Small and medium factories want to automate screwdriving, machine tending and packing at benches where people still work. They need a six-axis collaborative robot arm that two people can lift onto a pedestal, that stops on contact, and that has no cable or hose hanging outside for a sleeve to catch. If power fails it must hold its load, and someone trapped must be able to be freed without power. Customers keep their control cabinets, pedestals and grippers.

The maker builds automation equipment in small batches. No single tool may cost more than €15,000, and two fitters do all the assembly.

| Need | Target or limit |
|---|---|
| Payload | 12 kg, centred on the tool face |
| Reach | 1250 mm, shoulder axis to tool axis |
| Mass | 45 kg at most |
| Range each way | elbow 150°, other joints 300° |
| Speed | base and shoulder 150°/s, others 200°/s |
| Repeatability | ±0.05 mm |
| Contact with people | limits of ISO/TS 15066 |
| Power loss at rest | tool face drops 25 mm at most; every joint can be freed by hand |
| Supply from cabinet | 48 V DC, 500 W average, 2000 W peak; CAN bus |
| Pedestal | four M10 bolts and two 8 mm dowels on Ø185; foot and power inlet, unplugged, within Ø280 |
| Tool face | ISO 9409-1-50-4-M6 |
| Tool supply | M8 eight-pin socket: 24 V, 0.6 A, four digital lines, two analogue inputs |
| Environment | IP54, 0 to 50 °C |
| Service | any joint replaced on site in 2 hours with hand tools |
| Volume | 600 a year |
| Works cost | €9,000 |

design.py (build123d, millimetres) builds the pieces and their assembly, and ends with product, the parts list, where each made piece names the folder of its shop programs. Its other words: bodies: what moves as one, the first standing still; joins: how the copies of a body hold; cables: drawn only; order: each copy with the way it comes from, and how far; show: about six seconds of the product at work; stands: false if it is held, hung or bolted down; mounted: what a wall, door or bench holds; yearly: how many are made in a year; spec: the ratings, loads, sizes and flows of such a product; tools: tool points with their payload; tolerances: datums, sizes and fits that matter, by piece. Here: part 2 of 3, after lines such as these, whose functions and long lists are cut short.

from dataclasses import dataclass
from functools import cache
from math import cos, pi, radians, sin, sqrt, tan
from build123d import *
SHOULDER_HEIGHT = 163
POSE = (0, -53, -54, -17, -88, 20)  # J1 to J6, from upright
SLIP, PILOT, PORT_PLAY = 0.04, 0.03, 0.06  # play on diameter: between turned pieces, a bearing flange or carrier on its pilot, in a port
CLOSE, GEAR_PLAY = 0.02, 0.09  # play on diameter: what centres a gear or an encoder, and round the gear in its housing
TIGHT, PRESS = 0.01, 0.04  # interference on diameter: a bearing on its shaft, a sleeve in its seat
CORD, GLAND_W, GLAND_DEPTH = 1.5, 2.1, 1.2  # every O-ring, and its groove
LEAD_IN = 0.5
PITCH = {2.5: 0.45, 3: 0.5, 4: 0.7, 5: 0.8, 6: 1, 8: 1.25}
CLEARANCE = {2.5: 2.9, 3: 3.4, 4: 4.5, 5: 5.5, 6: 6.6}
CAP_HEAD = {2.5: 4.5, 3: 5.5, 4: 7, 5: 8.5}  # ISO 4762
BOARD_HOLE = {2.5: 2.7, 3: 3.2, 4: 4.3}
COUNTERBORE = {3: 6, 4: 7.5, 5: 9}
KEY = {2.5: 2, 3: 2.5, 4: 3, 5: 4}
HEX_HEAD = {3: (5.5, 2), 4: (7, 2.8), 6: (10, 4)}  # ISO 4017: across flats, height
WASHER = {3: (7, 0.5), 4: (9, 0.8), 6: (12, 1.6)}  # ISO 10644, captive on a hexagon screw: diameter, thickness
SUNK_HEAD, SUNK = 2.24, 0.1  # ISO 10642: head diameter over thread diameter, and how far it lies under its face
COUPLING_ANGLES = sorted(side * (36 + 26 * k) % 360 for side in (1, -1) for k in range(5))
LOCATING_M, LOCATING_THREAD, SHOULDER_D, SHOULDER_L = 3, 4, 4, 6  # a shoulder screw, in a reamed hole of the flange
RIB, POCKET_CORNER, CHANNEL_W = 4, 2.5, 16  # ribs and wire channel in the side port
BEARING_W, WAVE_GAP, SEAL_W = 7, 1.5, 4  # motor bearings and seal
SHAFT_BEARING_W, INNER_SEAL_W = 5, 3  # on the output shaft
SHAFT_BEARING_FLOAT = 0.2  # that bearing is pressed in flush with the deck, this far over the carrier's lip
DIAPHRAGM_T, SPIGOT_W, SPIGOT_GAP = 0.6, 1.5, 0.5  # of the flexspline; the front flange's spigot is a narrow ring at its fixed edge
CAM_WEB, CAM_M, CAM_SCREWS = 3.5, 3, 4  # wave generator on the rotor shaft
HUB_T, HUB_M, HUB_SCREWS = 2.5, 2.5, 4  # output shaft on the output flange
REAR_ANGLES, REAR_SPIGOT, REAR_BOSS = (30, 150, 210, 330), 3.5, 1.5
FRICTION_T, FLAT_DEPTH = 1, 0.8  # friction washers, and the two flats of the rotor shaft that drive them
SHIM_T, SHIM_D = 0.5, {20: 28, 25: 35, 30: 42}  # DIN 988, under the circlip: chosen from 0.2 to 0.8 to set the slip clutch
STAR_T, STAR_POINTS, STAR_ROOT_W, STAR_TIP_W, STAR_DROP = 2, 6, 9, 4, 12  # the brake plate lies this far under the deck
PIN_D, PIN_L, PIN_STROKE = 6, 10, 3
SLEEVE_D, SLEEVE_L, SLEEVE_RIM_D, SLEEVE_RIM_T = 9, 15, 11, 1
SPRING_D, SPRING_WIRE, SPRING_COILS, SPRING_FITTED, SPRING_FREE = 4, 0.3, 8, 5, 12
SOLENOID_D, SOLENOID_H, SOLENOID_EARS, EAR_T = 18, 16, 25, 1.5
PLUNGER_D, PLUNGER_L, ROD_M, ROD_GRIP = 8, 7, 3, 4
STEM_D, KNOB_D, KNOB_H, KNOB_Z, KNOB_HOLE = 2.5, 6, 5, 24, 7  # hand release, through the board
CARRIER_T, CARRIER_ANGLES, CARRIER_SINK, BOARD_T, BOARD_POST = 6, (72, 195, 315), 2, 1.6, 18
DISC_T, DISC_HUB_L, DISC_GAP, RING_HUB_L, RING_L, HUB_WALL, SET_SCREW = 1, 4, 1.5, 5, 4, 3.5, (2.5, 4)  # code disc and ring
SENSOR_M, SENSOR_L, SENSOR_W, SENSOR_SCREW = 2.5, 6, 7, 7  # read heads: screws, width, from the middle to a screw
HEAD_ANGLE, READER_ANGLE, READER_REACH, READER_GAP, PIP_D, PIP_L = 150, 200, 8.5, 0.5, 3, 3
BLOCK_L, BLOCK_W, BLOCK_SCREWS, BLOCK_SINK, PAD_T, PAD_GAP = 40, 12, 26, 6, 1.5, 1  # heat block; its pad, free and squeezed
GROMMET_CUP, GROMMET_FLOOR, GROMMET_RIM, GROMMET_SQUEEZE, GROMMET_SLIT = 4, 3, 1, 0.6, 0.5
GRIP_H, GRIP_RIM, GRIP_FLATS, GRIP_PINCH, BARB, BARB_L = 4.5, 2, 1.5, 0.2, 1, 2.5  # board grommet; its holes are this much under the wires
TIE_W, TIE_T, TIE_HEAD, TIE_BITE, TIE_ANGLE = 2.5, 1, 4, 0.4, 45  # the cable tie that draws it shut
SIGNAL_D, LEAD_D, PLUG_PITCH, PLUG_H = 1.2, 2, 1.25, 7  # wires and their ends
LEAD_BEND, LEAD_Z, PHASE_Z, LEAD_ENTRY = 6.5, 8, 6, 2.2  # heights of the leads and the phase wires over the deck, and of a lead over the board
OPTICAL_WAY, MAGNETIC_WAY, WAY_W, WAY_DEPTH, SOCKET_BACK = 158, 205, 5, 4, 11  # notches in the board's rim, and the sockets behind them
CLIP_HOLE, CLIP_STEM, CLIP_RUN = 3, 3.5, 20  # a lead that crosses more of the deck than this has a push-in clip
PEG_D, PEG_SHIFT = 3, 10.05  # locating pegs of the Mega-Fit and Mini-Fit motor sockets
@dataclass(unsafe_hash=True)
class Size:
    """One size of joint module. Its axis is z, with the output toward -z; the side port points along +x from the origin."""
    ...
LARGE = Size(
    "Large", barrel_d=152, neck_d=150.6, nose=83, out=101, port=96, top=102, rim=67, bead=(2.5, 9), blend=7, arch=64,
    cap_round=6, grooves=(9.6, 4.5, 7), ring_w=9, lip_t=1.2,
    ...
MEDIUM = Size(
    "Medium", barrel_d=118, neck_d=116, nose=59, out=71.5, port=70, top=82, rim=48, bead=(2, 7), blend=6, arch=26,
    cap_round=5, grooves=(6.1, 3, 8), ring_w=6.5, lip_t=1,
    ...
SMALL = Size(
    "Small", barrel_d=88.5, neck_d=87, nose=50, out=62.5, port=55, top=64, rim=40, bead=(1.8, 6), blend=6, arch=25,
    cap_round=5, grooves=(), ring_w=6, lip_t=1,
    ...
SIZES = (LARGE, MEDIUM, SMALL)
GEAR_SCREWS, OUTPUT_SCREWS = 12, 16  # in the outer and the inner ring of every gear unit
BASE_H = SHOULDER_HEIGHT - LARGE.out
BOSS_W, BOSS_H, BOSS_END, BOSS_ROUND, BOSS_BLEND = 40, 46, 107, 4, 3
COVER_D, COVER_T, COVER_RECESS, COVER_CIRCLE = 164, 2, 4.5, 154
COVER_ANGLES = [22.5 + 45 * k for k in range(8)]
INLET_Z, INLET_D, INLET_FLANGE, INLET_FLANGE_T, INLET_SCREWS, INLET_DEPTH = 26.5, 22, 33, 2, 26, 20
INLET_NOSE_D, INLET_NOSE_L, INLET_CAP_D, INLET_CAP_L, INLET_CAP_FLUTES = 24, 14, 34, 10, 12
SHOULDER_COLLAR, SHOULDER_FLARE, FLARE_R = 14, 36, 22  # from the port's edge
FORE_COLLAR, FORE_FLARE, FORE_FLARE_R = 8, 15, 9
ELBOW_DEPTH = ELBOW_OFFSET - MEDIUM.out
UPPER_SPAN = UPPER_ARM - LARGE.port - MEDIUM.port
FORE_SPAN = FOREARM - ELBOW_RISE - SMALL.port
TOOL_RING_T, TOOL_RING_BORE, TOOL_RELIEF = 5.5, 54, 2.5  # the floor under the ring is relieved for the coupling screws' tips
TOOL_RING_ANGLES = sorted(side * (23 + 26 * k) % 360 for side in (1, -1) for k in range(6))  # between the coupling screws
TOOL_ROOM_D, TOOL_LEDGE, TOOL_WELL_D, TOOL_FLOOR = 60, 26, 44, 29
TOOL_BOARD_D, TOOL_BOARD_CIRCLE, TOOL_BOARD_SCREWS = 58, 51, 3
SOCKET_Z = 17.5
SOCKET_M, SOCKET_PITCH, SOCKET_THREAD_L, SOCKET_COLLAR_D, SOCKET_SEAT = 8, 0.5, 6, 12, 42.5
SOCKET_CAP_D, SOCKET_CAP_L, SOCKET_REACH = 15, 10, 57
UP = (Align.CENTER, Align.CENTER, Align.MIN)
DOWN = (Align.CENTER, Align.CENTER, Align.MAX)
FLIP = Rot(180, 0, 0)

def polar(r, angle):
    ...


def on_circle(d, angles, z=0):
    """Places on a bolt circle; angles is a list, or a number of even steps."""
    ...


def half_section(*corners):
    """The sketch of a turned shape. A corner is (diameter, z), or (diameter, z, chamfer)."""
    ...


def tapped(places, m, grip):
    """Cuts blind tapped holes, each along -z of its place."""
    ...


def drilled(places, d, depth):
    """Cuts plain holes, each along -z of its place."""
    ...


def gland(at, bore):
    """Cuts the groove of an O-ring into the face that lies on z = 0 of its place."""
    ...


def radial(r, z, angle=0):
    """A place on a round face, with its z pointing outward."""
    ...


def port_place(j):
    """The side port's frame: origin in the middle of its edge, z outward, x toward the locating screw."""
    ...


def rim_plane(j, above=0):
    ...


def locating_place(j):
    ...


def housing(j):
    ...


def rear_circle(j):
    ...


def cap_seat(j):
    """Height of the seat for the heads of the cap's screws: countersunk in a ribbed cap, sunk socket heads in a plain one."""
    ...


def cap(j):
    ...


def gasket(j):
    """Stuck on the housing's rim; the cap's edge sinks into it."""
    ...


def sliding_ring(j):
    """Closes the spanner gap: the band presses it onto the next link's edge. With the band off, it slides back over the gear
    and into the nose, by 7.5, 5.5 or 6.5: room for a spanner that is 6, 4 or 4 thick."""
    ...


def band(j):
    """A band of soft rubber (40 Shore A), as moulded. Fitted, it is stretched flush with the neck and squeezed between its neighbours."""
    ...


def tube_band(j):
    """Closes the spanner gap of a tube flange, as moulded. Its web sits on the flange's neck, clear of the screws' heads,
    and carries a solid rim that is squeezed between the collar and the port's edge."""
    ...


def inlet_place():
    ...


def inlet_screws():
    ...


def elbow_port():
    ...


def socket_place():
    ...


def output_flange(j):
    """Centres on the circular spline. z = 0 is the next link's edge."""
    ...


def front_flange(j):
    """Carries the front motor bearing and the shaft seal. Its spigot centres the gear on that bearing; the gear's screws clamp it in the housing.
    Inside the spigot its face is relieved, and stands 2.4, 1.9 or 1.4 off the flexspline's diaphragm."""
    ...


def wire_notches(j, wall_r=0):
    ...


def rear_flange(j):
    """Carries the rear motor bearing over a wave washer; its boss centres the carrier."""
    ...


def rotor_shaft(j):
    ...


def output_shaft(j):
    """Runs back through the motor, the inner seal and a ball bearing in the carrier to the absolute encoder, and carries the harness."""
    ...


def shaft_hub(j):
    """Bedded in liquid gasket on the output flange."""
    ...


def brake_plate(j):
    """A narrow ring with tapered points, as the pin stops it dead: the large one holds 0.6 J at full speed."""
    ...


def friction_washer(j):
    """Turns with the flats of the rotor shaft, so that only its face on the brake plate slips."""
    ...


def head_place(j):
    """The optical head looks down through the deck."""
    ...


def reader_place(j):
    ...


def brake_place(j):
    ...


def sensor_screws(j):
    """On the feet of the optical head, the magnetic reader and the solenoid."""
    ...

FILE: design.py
def lead_starts(j):
    """Where the leads of the optical head, the magnetic reader and the solenoid set out across the deck."""
    return {"optical": polar(j.head_r + 1.5, HEAD_ANGLE), "magnetic": polar(j.reader_r + SENSOR_W / 2, READER_ANGLE), "brake": (SOLENOID_D / 2 - 1, j.pin_r - 4)}


def lead_ways(j):
    """Where each thin lead rises past the board's rim. x points the way that its socket faces."""
    r, lane = j.cavity_d / 2 - LEAD_D, lead_starts(j)["brake"][1]
    ways = {"optical": (polar(r, OPTICAL_WAY), 180), "magnetic": (polar(r, MAGNETIC_WAY), 180), "brake": ((sqrt(r ** 2 - lane ** 2), lane), 0),
            "hall": (polar(r, j.hall_way[0]), j.hall_way[1])}
    return {name: Pos(*rise) * Rot(0, 0, facing) for name, (rise, facing) in ways.items()}


def phase_lanes(j):
    """The y at which each phase wire rises past the board's rim, from the outermost."""
    return [j.motor_socket[1] - j.phase_pitch + 0.7 + n * (j.phase_d + 0.3) for n in range(3)]


def lead_clips(j):
    """On the deck, just before a lead turns upward, so that none can be pushed back toward the code ring. x runs along the lead."""
    rise = {name: at.position for name, at in lead_ways(j).items()}
    runs = {name: rise[name] - Vector(start) for name, start in lead_starts(j).items()}
    return [Location(Plane(rise[name] - run.normalized() * (LEAD_BEND + 2) + (0, 0, j.z_deck), x_dir=run, z_dir=(0, 0, 1)))
            for name, run in runs.items() if run.length > CLIP_RUN]


def block_screws(j, z):
    return [Pos(side * BLOCK_SCREWS / 2, j.block_y, z) for side in (-1, 1)] if j.block_y else []


def guard_r(j):
    """The carrier keeps a wall between the brake plate and the motor's leads."""
    return j.guard_d / 2 + 1


def carrier(j):
    """A cup on the rear flange's boss. It shuts in brake plate and code disc, locates brake pin, read heads and the output shaft's bearing,
    and leads the drive's heat to the housing. A lip under the bearing keeps it off the code disc."""
    seat, ceiling = j.shaft_bearing[1] - TIGHT, j.z_deck - SLEEVE_L
    lip, lip_bore = j.z_shaft_bearing - SHAFT_BEARING_FLOAT, j.shaft_bearing[1] - 3
    with BuildPart() as part:
        revolve(half_section(
            (j.guard_d, j.z_rear, 0.3), (j.skirt_d, j.z_rear, 0.3), (j.skirt_d, j.z_carrier), (j.deck_d, j.z_carrier, LEAD_IN), (j.deck_d, j.z_deck, LEAD_IN),
            (seat, j.z_deck, 0.3), (seat, lip), (lip_bore, lip), (lip_bore, j.z_carrier), (j.chamber_d, j.z_carrier),
            (j.chamber_d, ceiling), (j.guard_d, ceiling)), Axis.Z)
        extrude(Pos(0, 0, j.z_rear) * wire_notches(j, guard_r(j)), j.z_deck - j.z_rear, mode=Mode.SUBTRACT)
        screws = on_circle(j.carrier_circle, CARRIER_ANGLES, j.z_deck)
        drilled(screws, CLEARANCE[j.post_m], CARRIER_T)
        drilled(screws, COUNTERBORE[j.post_m], CARRIER_SINK)
        drilled(on_circle(j.post_circle, j.post_angles, j.z_deck), j.post_m, CARRIER_T)
        drilled([brake_place(j)], SLEEVE_D, SLEEVE_L + 1)
        drilled([brake_place(j)], PIN_D + 1, SLEEVE_L + PIN_STROKE + 1)
        drilled([brake_place(j)], SLEEVE_RIM_D + 0.5, SLEEVE_RIM_T)
        drilled([head_place(j)], SENSOR_W, CARRIER_T)
        drilled([reader_place(j)], PIP_D, PIP_L + 1)
        drilled(lead_clips(j), CLIP_HOLE, CLIP_STEM + 0.5)
        tapped([p * Pos(0, 0, -EAR_T) for p in sensor_screws(j)], SENSOR_M, SENSOR_L - EAR_T)
        if j.block_y:
            tapped(block_screws(j, j.z_deck), 3, block_grip())
    return part.part


def block_grip():
    return SCREWS["Heat block screw"][2] - (BOARD_POST - PAD_GAP - BLOCK_SINK)


def make_heat_block():
    """Stands on the carrier, and reaches up to the copper under the six MOSFETs."""
    height = BOARD_POST - PAD_GAP
    with BuildPart() as part:
        Box(BLOCK_L, BLOCK_W, height, align=UP)
        screws = [Pos(side * BLOCK_SCREWS / 2, 0, height) for side in (-1, 1)]
        drilled(screws, CLEARANCE[3], height)
        drilled(screws, COUNTERBORE[3], BLOCK_SINK)
    return part.part


def abreast(k, d):
    """Offset of wire k where the two power wires and the two of the bus lie side by side."""
    widths = [d + 0.1, d + 0.1, SIGNAL_D + 0.1, SIGNAL_D + 0.1]
    return sum(widths[:k]) + widths[k] / 2 - sum(widths) / 2


def wire_holes(j, reach, pinch=0):
    """The four holes of a grommet, and the slit through which the wires are laid in."""
    with BuildSketch() as holes:
        for k, d in enumerate((j.shaft_wire_d, j.shaft_wire_d, SIGNAL_D, SIGNAL_D)):
            with Locations((0, abreast(k, j.shaft_wire_d))):
                Circle((d - pinch) / 2)
        with Locations((0, abreast(0, j.shaft_wire_d))):
            Rectangle(GROMMET_SLIT, reach, align=(Align.CENTER, Align.MIN))
    return holes.sketch


def grommet(j):
    """Grips the four wires in the mouth of the output shaft, which squeezes its slit shut. Its rim lies on z = 0."""
    cup, seat, rim, end = j.tube_bore - 1.6, j.tube_bore + GROMMET_SQUEEZE, j.tube[0] + 1, -GROMMET_CUP - GROMMET_FLOOR
    with BuildPart() as part:
        revolve(half_section((0, end), (seat, end, LEAD_IN), (seat, 0), (rim, 0), (rim, GROMMET_RIM, 0.3), (cup, GROMMET_RIM, LEAD_IN),
                             (cup, -GROMMET_CUP), (0, -GROMMET_CUP)), Axis.Z)
        extrude(Pos(0, 0, end) * wire_holes(j, rim), GROMMET_RIM - end, mode=Mode.SUBTRACT)
    return part.part


def waist(j, squeeze=0):
    """The hole in the middle of a drive board. Its two flats key the grommet, and press across the slit."""
    with BuildSketch() as hole:
        Circle((j.grip_d + squeeze) / 2)
        Rectangle(j.grip_d - 2 * GRIP_FLATS + squeeze, 2 * j.grip_d, mode=Mode.INTERSECT)
        fillet(hole.vertices(), 1.5)
    return hole.sketch


def board_grommet(j):
    """Holds the four wires fast to the drive board, so that they twist only between it and the shaft's grommet. It is solid and grips over
    its whole length; the board lies between its rim and its barb, and a cable tie draws its neck shut. z = 0 is the top of the board."""
    neck, rim, barb, end = j.grip_d, j.grip_d + 2 * GRIP_RIM, j.grip_d + 2 * BARB, -BOARD_T - BARB_L
    lip, lip_z = neck + TIE_T, GROMMET_RIM + TIE_W
    with BuildPart() as part:
        revolve(half_section((0, 0), (rim, 0), (rim, GROMMET_RIM, 0.3), (neck, GROMMET_RIM), (neck, lip_z), (lip, lip_z), (lip, GRIP_H, 0.3), (0, GRIP_H)), Axis.Z)
        extrude(waist(j, GROMMET_SQUEEZE), -BOARD_T)
        with BuildPart():
            revolve(half_section((0, end), (neck - 1, end), (barb, -BOARD_T - 0.5), (barb, -BOARD_T), (0, -BOARD_T)), Axis.Z)
            Box(barb - 2 * GRIP_FLATS, 2 * barb, -2 * end, mode=Mode.INTERSECT)
        extrude(Pos(0, 0, end) * wire_holes(j, rim, GRIP_PINCH), GRIP_H - end, mode=Mode.SUBTRACT)
    return part.part


def drive_board(j):
    (x, y), inmost = j.motor_socket, phase_lanes(j)[-1]
    with BuildPart() as part:
        with BuildSketch():
            Circle(j.deck_d / 2 + 0.5)
            with Locations((j.notch_r, 0)):
                RectangleRounded(j.deck_d / 2, CHANNEL_W, 2, align=(Align.MIN, Align.CENTER), mode=Mode.SUBTRACT)
            with Locations(*(at * Pos(-WAY_DEPTH, 0) for at in lead_ways(j).values())):
                RectangleRounded(j.deck_d / 2, WAY_W, 2, align=(Align.MIN, Align.CENTER), mode=Mode.SUBTRACT)
            with Locations((j.phase_way[0], inmost + j.phase_d / 2 + 1)):
                RectangleRounded(j.phase_d + 3, j.deck_d / 2, 2, align=(Align.CENTER, Align.MAX), mode=Mode.SUBTRACT)
            add(waist(j), mode=Mode.SUBTRACT)
        extrude(amount=BOARD_T)
        drilled([Pos(0, j.pin_r, BOARD_T)], KNOB_HOLE, BOARD_T)
        if j is not SMALL:
            drilled([Pos(x - PEG_SHIFT, y + side * j.phase_pitch, BOARD_T) for side in (-1, 1)], PEG_D, BOARD_T)
        drilled(on_circle(j.post_circle, j.post_angles, BOARD_T), BOARD_HOLE[j.post_m], BOARD_T)
    return part.part


def make_brake_sleeve():
    """Guides the brake pin. The carrier holds it over its whole length, to 1 above the brake plate; z = 0 is the top of the carrier."""
    seat, bore = SLEEVE_D + PRESS, PIN_D + 0.1
    with BuildPart() as part:
        revolve(half_section((bore, -SLEEVE_L), (seat, -SLEEVE_L, LEAD_IN), (seat, -SLEEVE_RIM_T), (SLEEVE_RIM_D, -SLEEVE_RIM_T), (SLEEVE_RIM_D, 0),
                             (bore, 0, 0.3)), Axis.Z)
    return part.part


def make_brake_pin():
    """Screwed on the solenoid's rod. Drawn lifted, with its tip flush with the sleeve."""
    top = -SPRING_FITTED
    with BuildPart() as part:
        revolve(half_section((0, top - PIN_L), (PIN_D, top - PIN_L, 0.3), (PIN_D, top, 0.3), (0, top)), Axis.Z)
        tapped([Pos(0, 0, top)], ROD_M, ROD_GRIP)
    return part.part


def make_brake_spring():
    """Drops the pin when the solenoid lets go: 1.4 N lifted, 0.8 N dropped."""
    return ring(SPRING_D - 2 * SPRING_WIRE, SPRING_D, 0, SPRING_FITTED)


# ---------------------------------------------------------------- bought parts
def ring(bore, outside, z, width, edge=0):
    corners = [(bore, z), (outside, z), (outside, z + width), (bore, z + width)]
    with BuildPart() as part:
        revolve(half_section(*[(*c, edge) if edge else c for c in corners]), Axis.Z)
    return part.part


def raceway(j, gap):
    """The V of the crossed rollers, as (diameter, z)."""
    d, z, v = j.spline[0] + gap, j.z_inner + j.cross[1] / 2, j.gear_screw[0] / 2 - 0.5
    return [(d, z + v), (d - 2 * v, z), (d, z - v)]


def cross_outer(j):
    with BuildPart() as part:
        revolve(half_section((j.spline[0] + 0.2, j.z_inner), (j.gear_d, j.z_inner, 0.3), (j.gear_d, j.z_flex), (j.spline[0] + 0.2, j.z_flex), *raceway(j, 0.2)), Axis.Z)
        drilled(on_circle(j.gear_circle, GEAR_SCREWS, j.z_flex), j.gear_screw[0] + 0.5, j.z_flex - j.z_inner)
    return part.part


def cross_inner(j):
    back = j.z_inner + j.cross[1]
    with BuildPart() as part:
        revolve(half_section((j.cross[0], j.z_inner), (j.spline[0], j.z_inner), *raceway(j, 0)[::-1], (j.spline[0], back), (j.cross[0], back)), Axis.Z)
        drilled([p * FLIP for p in on_circle(j.output_circle, OUTPUT_SCREWS, j.z_inner)], j.output_screw[0], j.output_screw[0] * 2.5)
    return part.part


def circular_spline(j):
    with BuildPart() as part:
        add(ring(j.flex[0] + 0.4, j.spline[0], j.z_spline, j.spline[1], 0.3))
        drilled(on_circle(j.output_circle, OUTPUT_SCREWS, j.z_inner), j.output_screw[0] + 0.5, j.spline[1])
    return part.part


def flexspline(j):
    """Hat type: a thin toothed sleeve, its diaphragm, and the rim with the O-ring's groove."""
    d, wall, rim = j.flex[0], DIAPHRAGM_T, j.flex_rim_d
    with BuildPart() as part:
        revolve(half_section((d - 2 * wall, j.z_spline + 1), (d, j.z_spline + 1), (d, j.z_flex), (j.gear_d, j.z_flex), (j.gear_d, j.z_gear),
                             (rim, j.z_gear, 0.3), (rim, j.z_flex + wall), (d - 2 * wall, j.z_flex + wall)), Axis.Z)
        gland(Pos(0, 0, j.z_gear), j.o_ring)
        drilled(on_circle(j.gear_circle, GEAR_SCREWS, j.z_gear), j.gear_screw[0] + 0.5, j.flex[1])
    return part.part


def wave_generator(j):
    d, web, pilot = j.flex[0] - 1.4, j.z_shaft - CAM_WEB, j.shaft_d + 2 * TIGHT
    with BuildPart() as part:
        revolve(half_section((j.shaft_bore, web), (j.shaft_d + 4, web), (j.shaft_d + 4, j.z_spline + 1), (d, j.z_spline + 1), (d, j.z_inner),
                             (j.shaft_d + 6, j.z_inner), (j.shaft_d + 6, max(j.z_shaft + 3, j.z_inner + 2)), (pilot, max(j.z_shaft + 3, j.z_inner + 2)),
                             (pilot, j.z_shaft), (j.shaft_bore, j.z_shaft)), Axis.Z)
        drilled(on_circle(j.cam_circle, CAM_SCREWS, j.z_shaft), CLEARANCE[CAM_M], CAM_WEB)
    return part.part


def stator(j):
    """Laminations between potted end turns."""
    bore, turns = j.magnet[1] + 1, j.stator_d - 5
    with BuildPart() as part:
        revolve(half_section((bore, j.z_stack), (bore + 2, j.z_stack), (bore + 2, j.z_stack - j.end_turns, 1), (turns, j.z_stack - j.end_turns, 1),
                             (turns, j.z_stack), (j.stator_d, j.z_stack), (j.stator_d, j.z_step, 0.3), (turns, j.z_step), (turns, j.z_step + j.end_turns),
                             (bore + 2, j.z_step + j.end_turns, 1), (bore + 2, j.z_step), (bore, j.z_step)), Axis.Z)
    return part.part


def magnet_rotor(j):
    return ring(*j.magnet, j.z_stack, j.stack, 0.3)


def bearing_inner(j):
    return ring(j.shaft_d, j.shaft_d + 3.8, 0, BEARING_W, 0.3)


def bearing_outer(j):
    return ring(j.shaft_d + 4.3, j.bearing_d, 0, BEARING_W, 0.3)


def shaft_bearing_inner(j):
    return ring(j.tube[0], j.tube[0] + 2.9, 0, SHAFT_BEARING_W, 0.3)


def shaft_bearing_outer(j):
    return ring(j.tube[0] + 3.4, j.shaft_bearing[1], 0, SHAFT_BEARING_W, 0.3)


def lip_seal(shaft, seat, z, width):
    """Its back lies on z, and it opens toward the gear. Its rubber coat is larger than its seat, and its lip smaller than the shaft."""
    coat, lip, wall = seat + 0.25, shaft - 0.6, (seat - shaft) / 7
    with BuildPart() as part:
        revolve(half_section((coat, z, 0.3), (coat, z - width), (seat - 2 * wall, z - width), (seat - 2 * wall, z - 1.2), (shaft + 2.5 * wall, z - 1.2),
                             (shaft + 1.5 * wall, z - width + 0.5), (lip, z - width + 1), (shaft + wall, z)), Axis.Z)
    return part.part


def shaft_seal(j):
    return lip_seal(j.shaft_d, j.seal_d, j.z_front_bearing - 1.5, SEAL_W)


def inner_seal(j):
    """Keeps the gear's grease from creeping out between rotor shaft and output shaft."""
    return lip_seal(j.tube[0], j.inner_seal_d, j.z_shaft_end, INNER_SEAL_W)


def o_ring(bore):
    with BuildPart() as part:
        Torus((bore + CORD) / 2, CORD / 2)
    return part.part


def bearing_spring(j):
    bore, outside, t, steps = j.bearing_d - 4, j.bearing_d - 0.4, 0.4, 24
    wave = [((k / steps - 0.5) * (outside + 2), (WAVE_GAP + 0.2 - t) * (1 + cos(radians(720 * k / steps))) / 2 - 0.1) for k in range(steps + 1)]
    with BuildPart() as part:
        with BuildSketch(Plane.XZ):
            with BuildLine():
                low, high = Spline(*wave), Spline(*[(x, z + t) for x, z in wave])
                Line(low @ 0, high @ 0)
                Line(low @ 1, high @ 1)
            make_face()
        extrude(amount=outside, both=True)
        add(ring(bore, outside, -1, WAVE_GAP + 2), mode=Mode.INTERSECT)
    return part.part


def clutch_spring(j):
    """As shimmed, the springs press with 610, 330 or 125 N, on the flat of their curve. At a friction of 0.2 the brake plate slips at 4.5, 2 or 0.6 N m:
    about the gear's repeated peak, and far under its momentary one. With 0.2 of the deflection worn away, it still holds 1.4 times what
    the loaded arm asks."""
    outside, bore, t, _, nested, _ = j.disc_spring
    top = j.z_star - FRICTION_T
    with BuildPart() as part:
        revolve(half_section((bore, j.z_brake), (outside, top - nested * t), (outside, top), (bore, j.z_brake + nested * t)), Axis.Z)
    return part.part


def clutch_shim(j):
    """Picked on the bench: with the plate held, a torque wrench on the rotor must slip within a tenth of the clutch's torque."""
    return ring(j.brake_d, SHIM_D[j.brake_d], j.z_clip - SHIM_T, SHIM_T)


def circlip(j):
    with BuildPart() as part:
        with BuildSketch(Plane.XY.offset(j.z_clip)):
            Circle(j.brake_d * 0.59)
            Circle(j.clip_groove / 2, mode=Mode.SUBTRACT)
            Rectangle(2, j.brake_d, align=(Align.CENTER, Align.MIN), mode=Mode.SUBTRACT)
        extrude(amount=j.clip_t)
    return part.part


def disc_screw(j):
    """The top of the set screw in the code disc's hub. It bears on a flat, and a key reaches it through the side port."""
    return radial(j.flats / 2 + SET_SCREW[1], j.z_shaft_end - DISC_HUB_L / 2)


def ring_screw(j):
    """The same in the code ring's hub. It points to the side port, or where the housing's rim is lowest."""
    return radial(j.tube_d / 2 + SET_SCREW[1], j.z_deck + RING_HUB_L / 2, 0 if j is LARGE else 180)


def code_disc(j):
    z, bore, hub = j.z_shaft_end, j.brake_d - SLIP + CLOSE, j.brake_d + 2 * HUB_WALL
    with BuildPart() as part:
        revolve(half_section((bore, z - DISC_HUB_L), (hub, z - DISC_HUB_L), (hub, z), (j.disc_d, z), (j.disc_d, z + DISC_T),
                             (j.tube[0] + 2, z + DISC_T), (j.tube[0] + 2, z), (bore, z)), Axis.Z)
        drilled([disc_screw(j) * Pos(0, 0, 1)], SET_SCREW[0], SET_SCREW[1] + 1)
    return part.part


def code_ring(j):
    """Its hub stops on the inner ring of the output shaft's bearing."""
    bore, nose, hub, z = j.tube_d + CLOSE, j.tube[0] + 2.5, j.tube[0] + 2 * HUB_WALL, j.z_deck + RING_HUB_L
    foot = j.z_shaft_bearing + SHAFT_BEARING_W
    with BuildPart() as part:
        revolve(half_section((bore, foot), (nose, foot), (nose, j.z_deck + 0.5), (hub, j.z_deck + 0.5), (hub, z), (j.code_ring_d, z),
                             (j.code_ring_d, z + RING_L), (bore, z + RING_L)), Axis.Z)
        drilled([ring_screw(j)], SET_SCREW[0], SET_SCREW[1] + 1)
    return part.part


def optical_head():
    """A reflective sensor in a round barrel that its reamed hole locates, with one ear. The faces that set its gap keep it within 0.4 each way;
    before it goes in, a depth gauge checks the gap through that hole."""
    with BuildPart() as part:
        with BuildSketch():
            with Locations((SENSOR_SCREW / 2, 0)):
                SlotCenterToCenter(SENSOR_SCREW, SENSOR_W)
        extrude(amount=EAR_T)
        Cylinder((SENSOR_W - CLOSE) / 2, CARRIER_T, align=DOWN)
        drilled([Pos(SENSOR_SCREW, 0, EAR_T)], CLEARANCE[SENSOR_M], EAR_T)
    return part.part


def magnetic_reader():
    """A sensor on a foot with two screw holes and a locating pip; the sensor reaches toward -x."""
    with BuildPart() as part:
        with BuildSketch():
            RectangleRounded(SENSOR_W, 2 * SENSOR_SCREW + SENSOR_W, 2)
        extrude(amount=EAR_T)
        with Locations((SENSOR_W / 2, 0)):
            Box(READER_REACH + SENSOR_W / 2, SENSOR_W, RING_HUB_L + RING_L, align=(Align.MAX, Align.CENTER, Align.MIN))
        Cylinder((PIP_D - CLOSE) / 2, PIP_L, align=DOWN)
        drilled([Pos(0, side * SENSOR_SCREW, EAR_T) for side in (-1, 1)], CLEARANCE[SENSOR_M], EAR_T)
    return part.part


def solenoid():
    """Pulsed from 48 V it takes 32 W, and its 950 ampere-turns pull the plunger across the whole stroke with 2.8 N, or 1.8 N when hot:
    twice the spring's preload. The board then chops the current down to 2 W."""
    with BuildPart() as part:
        with BuildSketch():
            SlotCenterToCenter(SOLENOID_EARS, SENSOR_W)
        extrude(amount=EAR_T)
        Cylinder(SOLENOID_D / 2, SOLENOID_H, align=UP)
        drilled([Pos(0, 0, EAR_T + PIN_STROKE + PLUNGER_L)], PLUNGER_D + 0.3, PIN_STROKE + PLUNGER_L)
        drilled([Pos(0, 0, EAR_T)], ROD_M + 0.3, EAR_T)
        drilled([Pos(0, 0, SOLENOID_H)], STEM_D + 0.3, SOLENOID_H)
        drilled([Pos(side * SOLENOID_EARS / 2, 0, EAR_T) for side in (-1, 1)], CLEARANCE[SENSOR_M], EAR_T)
    return part.part


def plunger():
    """Soft iron, drawn lifted. With the cap off, its knob stands above the board and lifts the brake pin by hand."""
    tip, low, high = -SPRING_FITTED - ROD_GRIP, EAR_T + PIN_STROKE, EAR_T + PIN_STROKE + PLUNGER_L
    with BuildPart() as part:
        revolve(half_section((0, tip), (ROD_M, tip), (ROD_M, low), (PLUNGER_D, low), (PLUNGER_D, high), (STEM_D, high), (STEM_D, KNOB_Z),
                             (KNOB_D, KNOB_Z, LEAD_IN), (KNOB_D, KNOB_Z + KNOB_H, LEAD_IN), (0, KNOB_Z + KNOB_H)), Axis.Z)
    return part.part


def lead_clip():
    with BuildPart() as part:
        revolve(half_section((0, -CLIP_STEM), (CLIP_HOLE + 0.2, -CLIP_STEM, LEAD_IN), (CLIP_HOLE + 0.2, 0), (2 * CLIP_HOLE, 0), (2 * CLIP_HOLE, 1), (0, 1)), Axis.Z)
        with BuildSketch(Plane.YZ):
            Rectangle(1.6, LEAD_Z, align=(Align.CENTER, Align.MIN))
            with Locations((0, LEAD_Z)):
                Circle(LEAD_D)
                Circle(LEAD_D / 2, mode=Mode.SUBTRACT)
                Rectangle(0.7 * LEAD_D, 2 * LEAD_D, align=(Align.CENTER, Align.MIN), mode=Mode.SUBTRACT)
        extrude(amount=CLIP_HOLE / 2, both=True)
    return part.part


def cable_tie(j):
    """Pulled tight, with its tail cut off."""
    bore = j.grip_d - TIE_BITE
    with BuildPart() as part:
        add(ring(bore, bore + 2 * TIE_T, 0, TIE_W))
        with Locations(((j.grip_d + TIE_T) / 2, 0)):
            Box(TIE_HEAD - 1, TIE_HEAD, TIE_HEAD, align=(Align.MIN, Align.CENTER, Align.MIN))
    return part.part


def heat_pad():
    with BuildPart() as part:
        Box(BLOCK_L, BLOCK_W, PAD_T, align=UP)
    return part.part


def post_sizes(j):
    """Length, stud and depth of the inner thread of each hexagon standoff."""
    m = j.post_m
    return {"board post": (BOARD_POST, CARRIER_T, 2 * m + 1), "cap post": (j.cap_post, 2 * m, min(j.cap_post - 2, 2 * m + 1))}


def post(j, role):
    length, stud, thread = post_sizes(j)[role]
    with BuildPart() as part:
        with BuildSketch():
            RegularPolygon(HEX_HEAD[j.post_m][0] / 2, 6, major_radius=False)
        extrude(amount=length)
        Cylinder(j.post_m / 2, stud, align=DOWN)
        drilled([Pos(0, 0, length)], j.post_m, thread)
    return part.part


def key_socket(z, across, depth):
    with BuildSketch(Plane.XY.offset(z - depth)) as socket:
        RegularPolygon(across / 2, 6, major_radius=False)
    extrude(socket.sketch, depth, mode=Mode.SUBTRACT)


@cache
def screw(standard, m, length):
    """The origin is under the head (ISO 10642 and 4026: on top of it; ISO 10644: under the washer); the shank points to -z."""
    with BuildPart() as part:
        Cylinder(m / 2, length, align=DOWN)
        if standard == "ISO4762":
            Cylinder(CAP_HEAD[m] / 2, m, align=UP)
            key_socket(m, KEY[m], 0.55 * m)
        elif standard == "ISO10644":
            washer_d, washer_t = WASHER[m]
            Cylinder(washer_d / 2, washer_t, align=UP)
            with BuildSketch(Plane.XY.offset(washer_t)):
                RegularPolygon(HEX_HEAD[m][0] / 2, 6, major_radius=False)
            extrude(amount=HEX_HEAD[m][1])
        elif standard == "ISO4026":
            key_socket(0, 0.52 * m, 0.47 * m)
        elif standard == "ISO10642":
            Cone(m / 2, SUNK_HEAD * m / 2, (SUNK_HEAD - 1) * m / 2, align=DOWN)
            key_socket(0, 0.625 * m, 0.4 * m)
        else:
            revolve(half_section((0, 0), (1.9 * m, 0), (1.9 * m, 0.1 * m), (1.5 * m, 0.35 * m), (0.8 * m, 0.55 * m), (0, 0.55 * m)), Axis.Z)
            key_socket(0.55 * m, 0.65 * m, 0.33 * m)
    return part.part


def coupling_screw(j):
    m, length = j.coupling_screw
    return screw("ISO10644", m, length - WASHER[m][1])


def locating_screw():
    with BuildPart() as part:
        add(screw("ISO7380", LOCATING_M, SHOULDER_L + LOCATING_THREAD))
        Cylinder((SHOULDER_D - CLOSE) / 2, SHOULDER_L, align=DOWN)
    return part.part


def base_connector():
    with BuildPart() as part:
        with BuildSketch():
            RectangleRounded(INLET_FLANGE, INLET_FLANGE, 3.5)
        extrude(amount=INLET_FLANGE_T)
        Cylinder(INLET_D / 2, INLET_DEPTH, align=DOWN)
        Cylinder(INLET_NOSE_D / 2, INLET_NOSE_L, align=UP)
        drilled([Pos(0, 0, INLET_NOSE_L)], INLET_NOSE_D - 5, 10)
        with GridLocations(INLET_SCREWS, INLET_SCREWS, 2, 2):
            Cylinder(CLEARANCE[3] / 2, INLET_FLANGE_T, align=UP, mode=Mode.SUBTRACT)
    return part.part


def knurled_cap(d, length, bore, flutes):
    """A screw cap with its mouth on z = 0."""
    with BuildPart() as part:
        revolve(half_section((bore, 0), (d, 0, 0.5), (d, length, d / 16), (0, length), (0, length - 2), (bore, length - 2)), Axis.Z)
        with PolarLocations(d / 2 + d / 40, flutes):
            Cylinder(d / 18, length, align=UP, mode=Mode.SUBTRACT)
    return part.part


def tool_socket():
    """M8, eight pins; screws into the wall with thread sealant."""
    with BuildPart() as part:
        with BuildSketch():
            RegularPolygon(SOCKET_COLLAR_D / 2, 6)
        extrude(amount=4)
        Cylinder(SOCKET_M / 2, SOCKET_THREAD_L, align=DOWN)
        Cylinder(SOCKET_M / 2, SOCKET_REACH - SOCKET_SEAT - 2, align=UP)
    return part.part


# ---------------------------------------------------------------- the made pieces of a module, in its three sizes
def make_large_housing():
    return housing(LARGE)


def make_large_cap():
    return cap(LARGE)


def make_large_cap_gasket():
    return gasket(LARGE)


def make_large_sliding_ring():
    return sliding_ring(LARGE)


def make_large_band():
    return band(LARGE)


def make_large_tube_band():
    return tube_band(LARGE)


def make_large_output_flange():
    return output_flange(LARGE)


def make_large_front_flange():
    return front_flange(LARGE)


def make_large_rear_flange():
    return rear_flange(LARGE)


def make_large_rotor_shaft():
    return rotor_shaft(LARGE)


def make_large_output_shaft():
    return output_shaft(LARGE)


def make_large_shaft_hub():
    return shaft_hub(LARGE)


def make_large_brake_plate():
    return brake_plate(LARGE)


def make_large_friction_washer():
    return friction_washer(LARGE)


def make_large_grommet():
    return grommet(LARGE)


def make_large_board_grommet():
    return board_grommet(LARGE)


def make_large_carrier():
    return carrier(LARGE)


def make_large_drive_board():
    return drive_board(LARGE)


def make_medium_housing():
    return housing(MEDIUM)


def make_medium_cap():
    return cap(MEDIUM)


def make_medium_cap_gasket():
    return gasket(MEDIUM)


def make_medium_sliding_ring():
    return sliding_ring(MEDIUM)


def make_medium_band():
    return band(MEDIUM)


def make_medium_tube_band():
    return tube_band(MEDIUM)


def make_medium_output_flange():
    return output_flange(MEDIUM)


def make_medium_front_flange():
    return front_flange(MEDIUM)


def make_medium_rear_flange():
    return rear_flange(MEDIUM)


def make_medium_rotor_shaft():
    return rotor_shaft(MEDIUM)


def make_medium_output_shaft():
    return output_shaft(MEDIUM)


def make_medium_shaft_hub():
    return shaft_hub(MEDIUM)


def make_medium_brake_plate():
    return brake_plate(MEDIUM)


def make_medium_friction_washer():
    return friction_washer(MEDIUM)


def make_medium_grommet():
    return grommet(MEDIUM)


def make_medium_carrier():
    return carrier(MEDIUM)


def make_medium_drive_board():
    return drive_board(MEDIUM)


def make_small_housing():
    return housing(SMALL)


def make_small_cap():
    return cap(SMALL)


def make_small_cap_gasket():
    return gasket(SMALL)


def make_small_sliding_ring():
    return sliding_ring(SMALL)


def make_small_band():
    return band(SMALL)


def make_small_tube_band():
    return tube_band(SMALL)


def make_small_output_flange():
    return output_flange(SMALL)


def make_small_front_flange():
    return front_flange(SMALL)


def make_small_rear_flange():
    return rear_flange(SMALL)


def make_small_rotor_shaft():
    return rotor_shaft(SMALL)


def make_small_output_shaft():
    return output_shaft(SMALL)


def make_small_shaft_hub():
    return shaft_hub(SMALL)


def make_small_brake_plate():
    return brake_plate(SMALL)


def make_small_friction_washer():
    return friction_washer(SMALL)


def make_small_grommet():
    return grommet(SMALL)


def make_small_board_grommet():
    return board_grommet(SMALL)


def make_small_carrier():
    return carrier(SMALL)


def make_small_drive_board():
    return drive_board(SMALL)


# ---------------------------------------------------------------- where everything stands
@dataclass
class Joint:
    name: str
    size: Size
    housing: Location  # the module's frame
    output: Location  # the same, turned with the output
    housing_body: str
    output_body: str
    swing: float  # to each side of upright
    speed: float  # degrees a second

def chain():
    """The six joints and the frames of the links between them. J1 and J2 stand on their outputs; the others carry the next link on theirs."""
    turn = [Rot(0, 0, angle) for angle in POSE]
    wrist_step = Pos(0, 0, -SMALL.out) * port_place(SMALL).inverse()
    o1 = Pos(0, 0, SHOULDER_HEIGHT)
    h1 = o1 * Rot(0, 0, 180) * turn[0]
    o2 = h1 * port_place(LARGE) * Pos(0, 0, LARGE.out)
    h2 = o2 * turn[1]
    h3 = h2 * port_place(LARGE) * Pos(0, 0, UPPER_SPAN) * FLIP * port_place(MEDIUM).inverse()
    elbow = h3 * turn[2] * Pos(0, 0, -MEDIUM.out)
    h4 = elbow * elbow_port() * Pos(0, 0, FORE_SPAN) * FLIP * port_place(SMALL).inverse()
    h5 = h4 * turn[3] * wrist_step
    h6 = h5 * turn[4] * wrist_step
    joints = [Joint("base", LARGE, h1, o1, "shoulder", "base", 360, 178),
              Joint("shoulder", LARGE, h2, o2, "upper arm", "shoulder", 360, 178),
              Joint("elbow", MEDIUM, h3, h3 * turn[2], "upper arm", "forearm", 166, 267),
              Joint("wrist 1", SMALL, h4, h4 * turn[3], "forearm", "wrist 1", 360, 237),
              Joint("wrist 2", SMALL, h5, h5 * turn[4], "wrist 1", "wrist 2", 360, 237),
              Joint("wrist 3", SMALL, h6, h6 * turn[5], "wrist 2", "tool", 360, 237)]
    return joints, elbow, h6 * turn[5] * Pos(0, 0, -SMALL.out)


JOINTS, ELBOW_AT, TOOL_AT = chain()
J1, J2, J3, J4, J5, J6 = JOINTS
PORT_AT = {joint.name: joint.housing * port_place(joint.size) for joint in JOINTS}
FOREARM_AT = ELBOW_AT * elbow_port()
# the ten couplings from the base out: size, the port's frame, and its body
COUPLINGS = [(LARGE, Pos(0, 0, BASE_H), "base"), (LARGE, PORT_AT["base"], "shoulder"), (LARGE, PORT_AT["shoulder"], "upper arm"),
             (MEDIUM, PORT_AT["elbow"], "upper arm"), (MEDIUM, ELBOW_AT, "forearm"), (SMALL, FOREARM_AT, "forearm"),
             (SMALL, PORT_AT["wrist 1"], "forearm"), (SMALL, PORT_AT["wrist 2"], "wrist 1"), (SMALL, PORT_AT["wrist 3"], "wrist 2"),
             (SMALL, TOOL_AT, "tool")]
TUBE_COUPLINGS = (2, 3, 5, 6)
OUTPUT_COUPLINGS = {0: J1, 1: J2, 4: J3, 7: J4, 8: J5, 9: J6}
SHARED = ("brake sleeve", "brake pin", "brake spring", "brake solenoid", "brake plunger", "optical head", "magnetic reader", "sensor screw",
          "set screw", "cam screw", "hub screw", "heat block", "heat pad", "heat block screw", "lead clip")
BY_WIRE = ("board grommet", "cable tie")  # the medium module has the small one's wires in its shaft, and takes these from it


def module_layout(j):
    """What each piece of a module turns with, and the places of its copies in the module's frame."""
    here, level = [Location()], lambda *heights: [Pos(0, 0, z) for z in heights]
    from_front = lambda *circle: [p * FLIP for p in on_circle(*circle)]
    posts = lambda z: [Rot(0, 0, a) * Pos(j.post_circle / 2, 0, z) * Rot(0, 0, 30) for a in j.post_angles]
    bearings = level(j.z_front_bearing, j.z_rear_bearing)
    block, block_top = lambda z: [Pos(0, j.block_y, z)] if j.block_y else [], j.z_board - PAD_GAP
    return {
        "housing": {
            "housing": here, "stator": here, "front flange": here, "rear flange": here, "shaft seal": here, "flexspline": here,
            "cross roller outer ring": here, "carrier": here, "cap": here, "bearing outer ring": bearings, "shaft bearing outer ring": level(j.z_shaft_bearing),
            "bearing wave washer": level(j.z_rear_bearing + BEARING_W), "O-ring": level(j.z_gear - GLAND_DEPTH / 2),
            "gear screw": from_front(j.gear_circle, GEAR_SCREWS, j.z_inner),
            "rear screw": on_circle(rear_circle(j), REAR_ANGLES, j.z_rear),
            "carrier screw": on_circle(j.carrier_circle, CARRIER_ANGLES, j.z_deck - CARRIER_SINK),
            "sliding ring": level(-j.out), "band": level(-j.nose - (j.band_w + j.band_free) / 2),
            "board post": posts(j.z_deck), "cap post": posts(j.z_board + BOARD_T),
            "brake sleeve": [brake_place(j)], "brake solenoid": [brake_place(j)], "brake spring": [brake_place(j) * Pos(0, 0, -SPRING_FITTED)],
            "optical head": [head_place(j)], "magnetic reader": [reader_place(j)], "sensor screw": sensor_screws(j), "lead clip": lead_clips(j),
            "heat block": block(j.z_deck), "heat pad": block(block_top), "heat block screw": block_screws(j, block_top - BLOCK_SINK),
            "drive board": level(j.z_board), "board grommet": level(j.z_board + BOARD_T), "cap gasket": [rim_plane(j).location],
            "cable tie": [Pos(0, 0, j.z_board + BOARD_T + GROMMET_RIM) * Rot(0, 0, TIE_ANGLE)],
            "cap screw": on_circle(j.post_circle, j.post_angles, cap_seat(j) - (SUNK if j.grooves else 0))},
        "output": {
            "circular spline": here, "cross roller inner ring": here, "output flange": level(-j.out), "shaft hub": here,
            "output shaft": here, "shaft bearing inner ring": level(j.z_shaft_bearing),
            "output screw": from_front(j.output_circle, OUTPUT_SCREWS, j.z_face + j.output_screw[0] + 0.2),
            "hub screw": from_front(j.hub_circle, HUB_SCREWS, j.z_face - HUB_T + SUNK),
            "grommet": [Pos(0, 0, j.z_face - HUB_T) * Rot(0, 180, 0)]},
        "rotor": {
            "rotor shaft": here, "magnet rotor": here, "wave generator": here, "inner seal": here, "clutch shim": here, "circlip": here,
            "optical code disc": here, "set screw": [disc_screw(j)], "bearing inner ring": bearings,
            "cam screw": from_front(j.cam_circle, CAM_SCREWS, j.z_shaft - CAM_WEB),
            "friction washer": level(j.z_star - FRICTION_T, j.z_star + STAR_T), "disc spring": here},
        "ring": {"magnetic code ring": here, "set screw": [ring_screw(j)]},
        "plate": {"brake plate": here}, "pin": {"brake pin": [brake_place(j)], "brake plunger": [brake_place(j)]}}


@cache
def layout():
    """For each piece, its copies in order: (place, body, unit, role). A unit is a joint, a coupling or a link."""
    table = {}

    def put(piece, places, body, unit, role=None):
        table.setdefault(piece, []).extend((at, body, unit, role or piece) for at in places)

    for joint in JOINTS:
        j = joint.size
        bodies = {"housing": joint.housing_body, "output": joint.output_body, "ring": joint.output_body, "rotor": joint.name + " rotor",
                  "plate": joint.name + " brake plate", "pin": joint.name + " brake pin"}
        for owner, roles in module_layout(j).items():
            frame = joint.output if owner == "output" else joint.housing
            for role, places in roles.items():
                black = "black " if role == "band" and joint in (J1, J6) else ""
                size = SMALL if j is MEDIUM and role in BY_WIRE else j
                put(role.capitalize() if role in SHARED else f"{size.name} {black}{role}", [frame * p for p in places], bodies[owner], joint.name, role)
    for k, (j, at, body) in enumerate(COUPLINGS):
        heads = [at * Rot(0, 0, a) * Pos(j.coupling_circle / 2, 0, -j.sink) for a in COUPLING_ANGLES]
        put(f"{j.name} coupling screw", heads, body, k, "coupling screw")
        put("Locating screw", [at * locating_place(j)], body, k, "locating screw")
        if k in TUBE_COUPLINGS:
            put(f"{j.name} tube band", [at * Pos(0, 0, (j.band_w - j.band_free) / 2)], body, k, "band")
    for piece, places in {
            "Base": [Location()], "Base cover": [Pos(0, 0, COVER_RECESS - COVER_T)], "Base connector": [inlet_place()],
            "Cover screw": [p * FLIP for p in on_circle(COVER_CIRCLE, COVER_ANGLES, COVER_RECESS - COVER_T)],
            "Cover O-ring": [Pos(0, 0, COVER_RECESS + GLAND_DEPTH / 2)], "Connector O-ring": [inlet_place() * Pos(0, 0, -GLAND_DEPTH / 2)],
            "Connector screw": [p * Pos(0, 0, INLET_FLANGE_T) for p in inlet_screws()],
            "Connector cap": [inlet_place() * Pos(0, 0, INLET_NOSE_L + 2 - INLET_CAP_L)]}.items():
        put(piece, places, "base", "link")
    put("Shoulder flange", [PORT_AT["shoulder"]], "upper arm", "link")
    put("Upper tube", [PORT_AT["shoulder"] * Pos(0, 0, SHOULDER_FLARE)], "upper arm", "link")
    put("Elbow flange", [PORT_AT["elbow"]], "upper arm", "link")
    put("Elbow", [ELBOW_AT], "forearm", "link")
    put("Forearm flange", [FOREARM_AT, PORT_AT["wrist 1"]], "forearm", "link")
    put("Forearm tube", [FOREARM_AT * Pos(0, 0, FORE_FLARE)], "forearm", "link")
    for piece, places in {
            "Tool flange": [Location()], "Tool ring": [Pos(0, 0, -SMALL.skirt - TOOL_RING_T)], "Tool board": [Pos(0, 0, -TOOL_LEDGE)],
            "Tool ring screw": on_circle(SMALL.coupling_circle, TOOL_RING_ANGLES, -SMALL.skirt - SUNK),
            "Tool board screw": on_circle(TOOL_BOARD_CIRCLE, TOOL_BOARD_SCREWS, BOARD_T - TOOL_LEDGE), "Tool socket": [socket_place()],
            "Socket cap": [socket_place() * Pos(0, 0, SOCKET_REACH - SOCKET_SEAT - SOCKET_CAP_L)]}.items():
        put(piece, [TOOL_AT * p for p in places], "tool", "link")
    return table


def placed(piece, shape):
    return [at * shape for at, *_ in layout()[piece]]


def copies(unit, *roles):
    """Names of the copies that play these roles in a unit."""
    return [f"{piece}-{k}" for role in roles for piece, rows in layout().items() for k, row in enumerate(rows, 1) if row[2:] == (unit, role)]


def point(at, x=0, y=0, z=0):
    return [round(v, 3) for v in (at * Pos(x, y, z)).position]


def way(at, x=0, y=0, z=1):
    return [round(v, 5) for v in ((at * Pos(x, y, z)).position - at.position).normalized()]


# ---------------------------------------------------------------- wiring
def sockets(j):
    """Where the sockets and terminals stand on a drive board, as (x, y). All are on top, where a finger reaches them with the cap off."""
    pitch, _, setback, inner = j.terminal
    outer = j.notch_r - setback
    return {"shaft power": (-inner, 0), "shaft bus": (-setback - 4, pitch + 5.5), "port power": (outer, 0), "port bus": (outer + 1, pitch + 5.5),
            "motor": j.motor_socket, **{name: tuple(point(at, -SOCKET_BACK)[:2]) for name, at in lead_ways(j).items()}}


TOOL_SOCKETS = {"power": (14, 0), "bus": (9, 11), "tool supply": (-17, -4.5), "tool lines": (-17, 5)}
WIRES = (("#c81e1e rubber", "power", -1), ("black rubber", "power", 1), ("#1e3cc8 rubber", "bus", -1), ("white rubber", "bus", 1))


def onto_board(j, x, y, end, k, bend):
    """A wire that rises at (x, y) past the drive board, and turns into its terminal or plug. Rows are (point, direction)."""
    (_, kind, side), (pitch, entry, *_), z = WIRES[k], j.terminal, j.z_board + BOARD_T
    socket = sockets(j)[f"{end} {kind}"]
    if kind == "power":
        level, pin = z + entry, socket[1] + side * pitch / 2
        run = Vector(socket[0] - x, 1.3 * (pin - y)).normalized()
        crest = z + GRIP_H + bend if end == "shaft" else level
        return [((x, y, crest - bend), (0, 0, 1)), (Vector(x, y, crest) + run * bend, run), ((socket[0], pin, level), (-1, 0, 0))]
    pin = Vector(socket[0], socket[1] + side * PLUG_PITCH / 2, z + PLUG_H - 1)
    start, bend = Vector(x, y, pin.Z), 4.5
    run = (pin - start).normalized()
    return [(start, (0, 0, 1)), (start + run * bend + (0, 0, bend), run), (pin - run * bend + (0, 0, bend), run), (pin, (0, 0, -1)),
            (pin - (0, 0, PLUG_H - 1.5), (0, 0, -1))]


def on(body, at, rows):
    return [[body, point(at, *p), way(at, *d)] for p, d in rows]


def backward(run):
    return [[body, p, [-v for v in d]] for body, p, d in run[::-1]]


def through_shaft(joint, k):
    """From the mouth of the output shaft to the drive board. The wire twists between the two grommets."""
    j, up, grip = joint.size, (0, 0, 1), GROMMET_CUP + GROMMET_FLOOR
    y, mouth = abreast(k, j.shaft_wire_d), j.z_face - HUB_T
    return (on(joint.output_body, joint.output, [((0, y, mouth - GROMMET_RIM), up), ((0, y, mouth + grip), up)])
            + on(joint.housing_body, joint.housing, [((0, y, j.z_board - BARB_L), up), *onto_board(j, 0, y, "shaft", k, 3.2 * j.shaft_wire_d)]))


def through_port(joint, k, d, side=1):
    """From the side port along its channel, and up past the rear flange and the carrier to the drive board.
    Where side is -1 the four wires come in the other way round, and cross over as they rise."""
    j, y, bend = joint.size, abreast(k, d), 3.4 * d
    rows = [((j.wire_r + bend, side * y, 0), (-1, 0, 0)), ((j.wire_r, side * y, bend), (0, 0, 1))]
    return on(joint.housing_body, joint.housing, rows + onto_board(j, j.wire_r, y, "port", k, bend))


def harness(k):
    """Wire k of the seven sections from the base connector to the tool board, as (diameter of the power wires, run).
    The power wires end in M4 ring lugs on the large boards and in ferrules on the others, the twisted CAN pair in plugs."""
    big, mid, thin = (j.wire_d for j in SIZES)
    y = [abreast(k, d) for d in (big, mid, thin)]
    inlet = on("base", Location(), [((BOSS_END - 1 - INLET_DEPTH, y[0], INLET_Z), (-1, 0, 0)), ((18, y[0], INLET_Z), (-1, 0, 0)), ((0, y[0], INLET_Z + 18), (0, 0, 1))])
    upper = on("upper arm", PORT_AT["shoulder"], [((0, -y[1], 40), (0, 0, 1))]) + on("upper arm", PORT_AT["elbow"], [((0, -y[1], 40), (0, 0, -1))])
    bend = on("forearm", ELBOW_AT, [((0, y[2], 30 - ELBOW_DEPTH), (0, 0, -1)), ((-30, y[2], -ELBOW_DEPTH), (-1, 0, 0))])
    fore = on("forearm", FOREARM_AT, [((0, -y[2], 40), (0, 0, 1))]) + on("forearm", PORT_AT["wrist 1"], [((0, -y[2], 40), (0, 0, -1))])
    _, kind, side = WIRES[k]
    x, y_pin = TOOL_SOCKETS[kind]
    if kind == "power":
        pitch, entry, *_ = SMALL.terminal
        level = BOARD_T - TOOL_LEDGE + entry
        tool = [((0, y[2], level + 7), (0, 0, -1)), ((7, y[2] / 2 + side * pitch / 4, level), (1, 0, 0)), ((x, side * pitch / 2, level), (1, 0, 0))]
    else:
        pin = y_pin + side * PLUG_PITCH / 2
        tool = [((x / 2, (y[2] + pin) / 2, -SMALL.skirt - 9.5), (x, pin - y[2], -3)), ((x, pin, BOARD_T - TOOL_LEDGE + 1.5), (0, 0, -1))]
    return [(big, inlet + through_shaft(J1, k)),
            (big, backward(through_port(J1, k, big, -1)) + through_shaft(J2, k)),
            (mid, backward(through_port(J2, k, mid)) + upper + through_port(J3, k, mid)),
            (thin, backward(through_shaft(J3, k)) + bend + fore + through_port(J4, k, thin)),
            (thin, backward(through_shaft(J4, k)) + through_port(J5, k, thin, -1)),
            (thin, backward(through_shaft(J5, k)) + through_port(J6, k, thin, -1)),
            (thin, backward(through_shaft(J6, k)) + on("tool", TOOL_AT, tool))]


def module_leads(joint):
    """Three motor phases, and the cables of the Hall sensors, both encoders and the brake. Each is cut to length, crosses the carrier's deck,
    and stands up in a notch of the board's rim while the board is screwed down. It is then plugged in on top, from the side."""
    j, plug, up = joint.size, sockets(joint.size), Vector(0, 0, 1)
    rise, start = {name: tuple(at.position)[:2] for name, at in lead_ways(j).items()}, lead_starts(j)
    slant = max(0, guard_r(j) + 3 - j.lead_r)  # in the small module the leads slant outward from the winding, to pass the carrier's wall

    def corner(at, before, after, bend):
        return [(at - before * bend, before), (at + after * bend, after)]

    def to_socket(start, rise, socket, upright=True, height=LEAD_Z, entry=LEAD_ENTRY, bend=LEAD_BEND):
        first, foot = (Vector(*p, j.z_deck + height) for p in (start, rise))
        top, end = (Vector(*p, j.z_board + BOARD_T + entry) for p in (rise, socket))
        run, inward = (foot - first).normalized(), (end - top).normalized()
        rows = corner(first, up, run, bend) if upright else [(first, run)]
        return rows + corner(foot, run, up, bend) + corner(top, up, inward, bend) + [(end, inward)]

    def from_winding(n, y, *onward, **sizes):
        u, clear = (n - 1.5) * (j.wire_d + 0.2), j.z_rear + 4.5 if slant else j.z_rear_seat
        return [((u, 0.3 * slant - j.lead_r, j.z_step + j.end_turns), (0, -0.09 * slant, 1)), ((u, -j.lead_r - 0.85 * slant, clear), (0, -0.02 * slant, 1)),
                *to_socket((u, y), *onward, **sizes)]

    (x, y), (x_rise, entry) = plug["motor"], j.phase_way
    leads = [(j.phase_d, "black rubber", from_winding(n, lane, (x_rise, lane), (x, y + (n - 1) * j.phase_pitch), height=PHASE_Z, entry=entry, bend=3.2 * j.phase_d))
             for n, lane in enumerate(phase_lanes(j))]
    leads.append((LEAD_D, "grey rubber", from_winding(3, -j.lead_r - slant, rise["hall"], plug["hall"])))
    leads += [(LEAD_D, finish, to_socket(start[name], rise[name], plug[name], upright=name == "optical"))
              for name, finish in (("optical", "grey rubber"), ("magnetic", "grey rubber"), ("brake", "#c81e1e rubber"))]
    return [{"d": d, "finish": finish, "through": on(joint.housing_body, joint.housing, rows)} for d, finish, rows in leads]


def cables():
    runs = [{"d": d if WIRES[k][1] == "power" else SIGNAL_D, "finish": WIRES[k][0], "through": run} for k in range(len(WIRES)) for d, run in harness(k)]
    # to the tool socket: 0 V, 24 V and the analogue pair on one plug, the four digital lines on another; both plugs pass the socket's hole
    for d, finish, y, plug, offset in ((SIGNAL_D, "black rubber", -2.3, "tool supply", -1.5), (SIGNAL_D, "#c81e1e rubber", -1, "tool supply", -0.2),
                                       (SIGNAL_D, "grey rubber", 0.3, "tool supply", 1.1), (LEAD_D, "grey rubber", 2, "tool lines", -1)):
        x, pin = TOOL_SOCKETS[plug][0], TOOL_SOCKETS[plug][1] + offset
        rows = [((SOCKET_THREAD_L - SOCKET_SEAT, y, -SOCKET_Z), (1, 0, 0)), ((TOOL_ROOM_D / -2 - 2, y, -SOCKET_Z), (1, 0, 0)),
                ((x - 6.5, pin, -SOCKET_Z), (1, 0, 0)), ((x, pin, -SOCKET_Z - 6.5), (0, 0, -1))]
        runs.append({"d": d, "finish": finish, "through": on("tool", TOOL_AT, rows)})
    return runs + [lead for joint in JOINTS for lead in module_leads(joint)]


# ---------------------------------------------------------------- parts list
ORANGE, BLACK, ANODISED = "#f07a1e", "#1b1b1d", "black anodised"
BAR = "aluminium 6061-T6"
CAST = "aluminium A356"


def made(piece, material, finish, **more):
    return {piece: {"folder": piece.lower().replace(" black", "").replace(" ", "_"), "material": material, "finish": finish, **more}}


def bought(piece, name, finish=None, material=None, grams=None, **more):
    given = {"finish": finish, "material": material, "grams": grams, **more}
    return {piece: {"bought": name, **{key: value for key, value in given.items() if value}}}


def thread(male, m, start, end, pitch=None):
    return {"male": male, "d": m, "pitch": pitch or PITCH[m], "from": list(start), "to": list(end)}


def cap_screw(j):
    """These have a polyamide patch, as thread lock would crack the cap. All other screws and the standoffs are set with thread lock."""
    return ("ISO10642", j.post_m, 12) if j.grooves else ("ISO4762", j.post_m, 8)


def screw_name(standard, m, length):
    return f"{standard} M{m}x{length}"
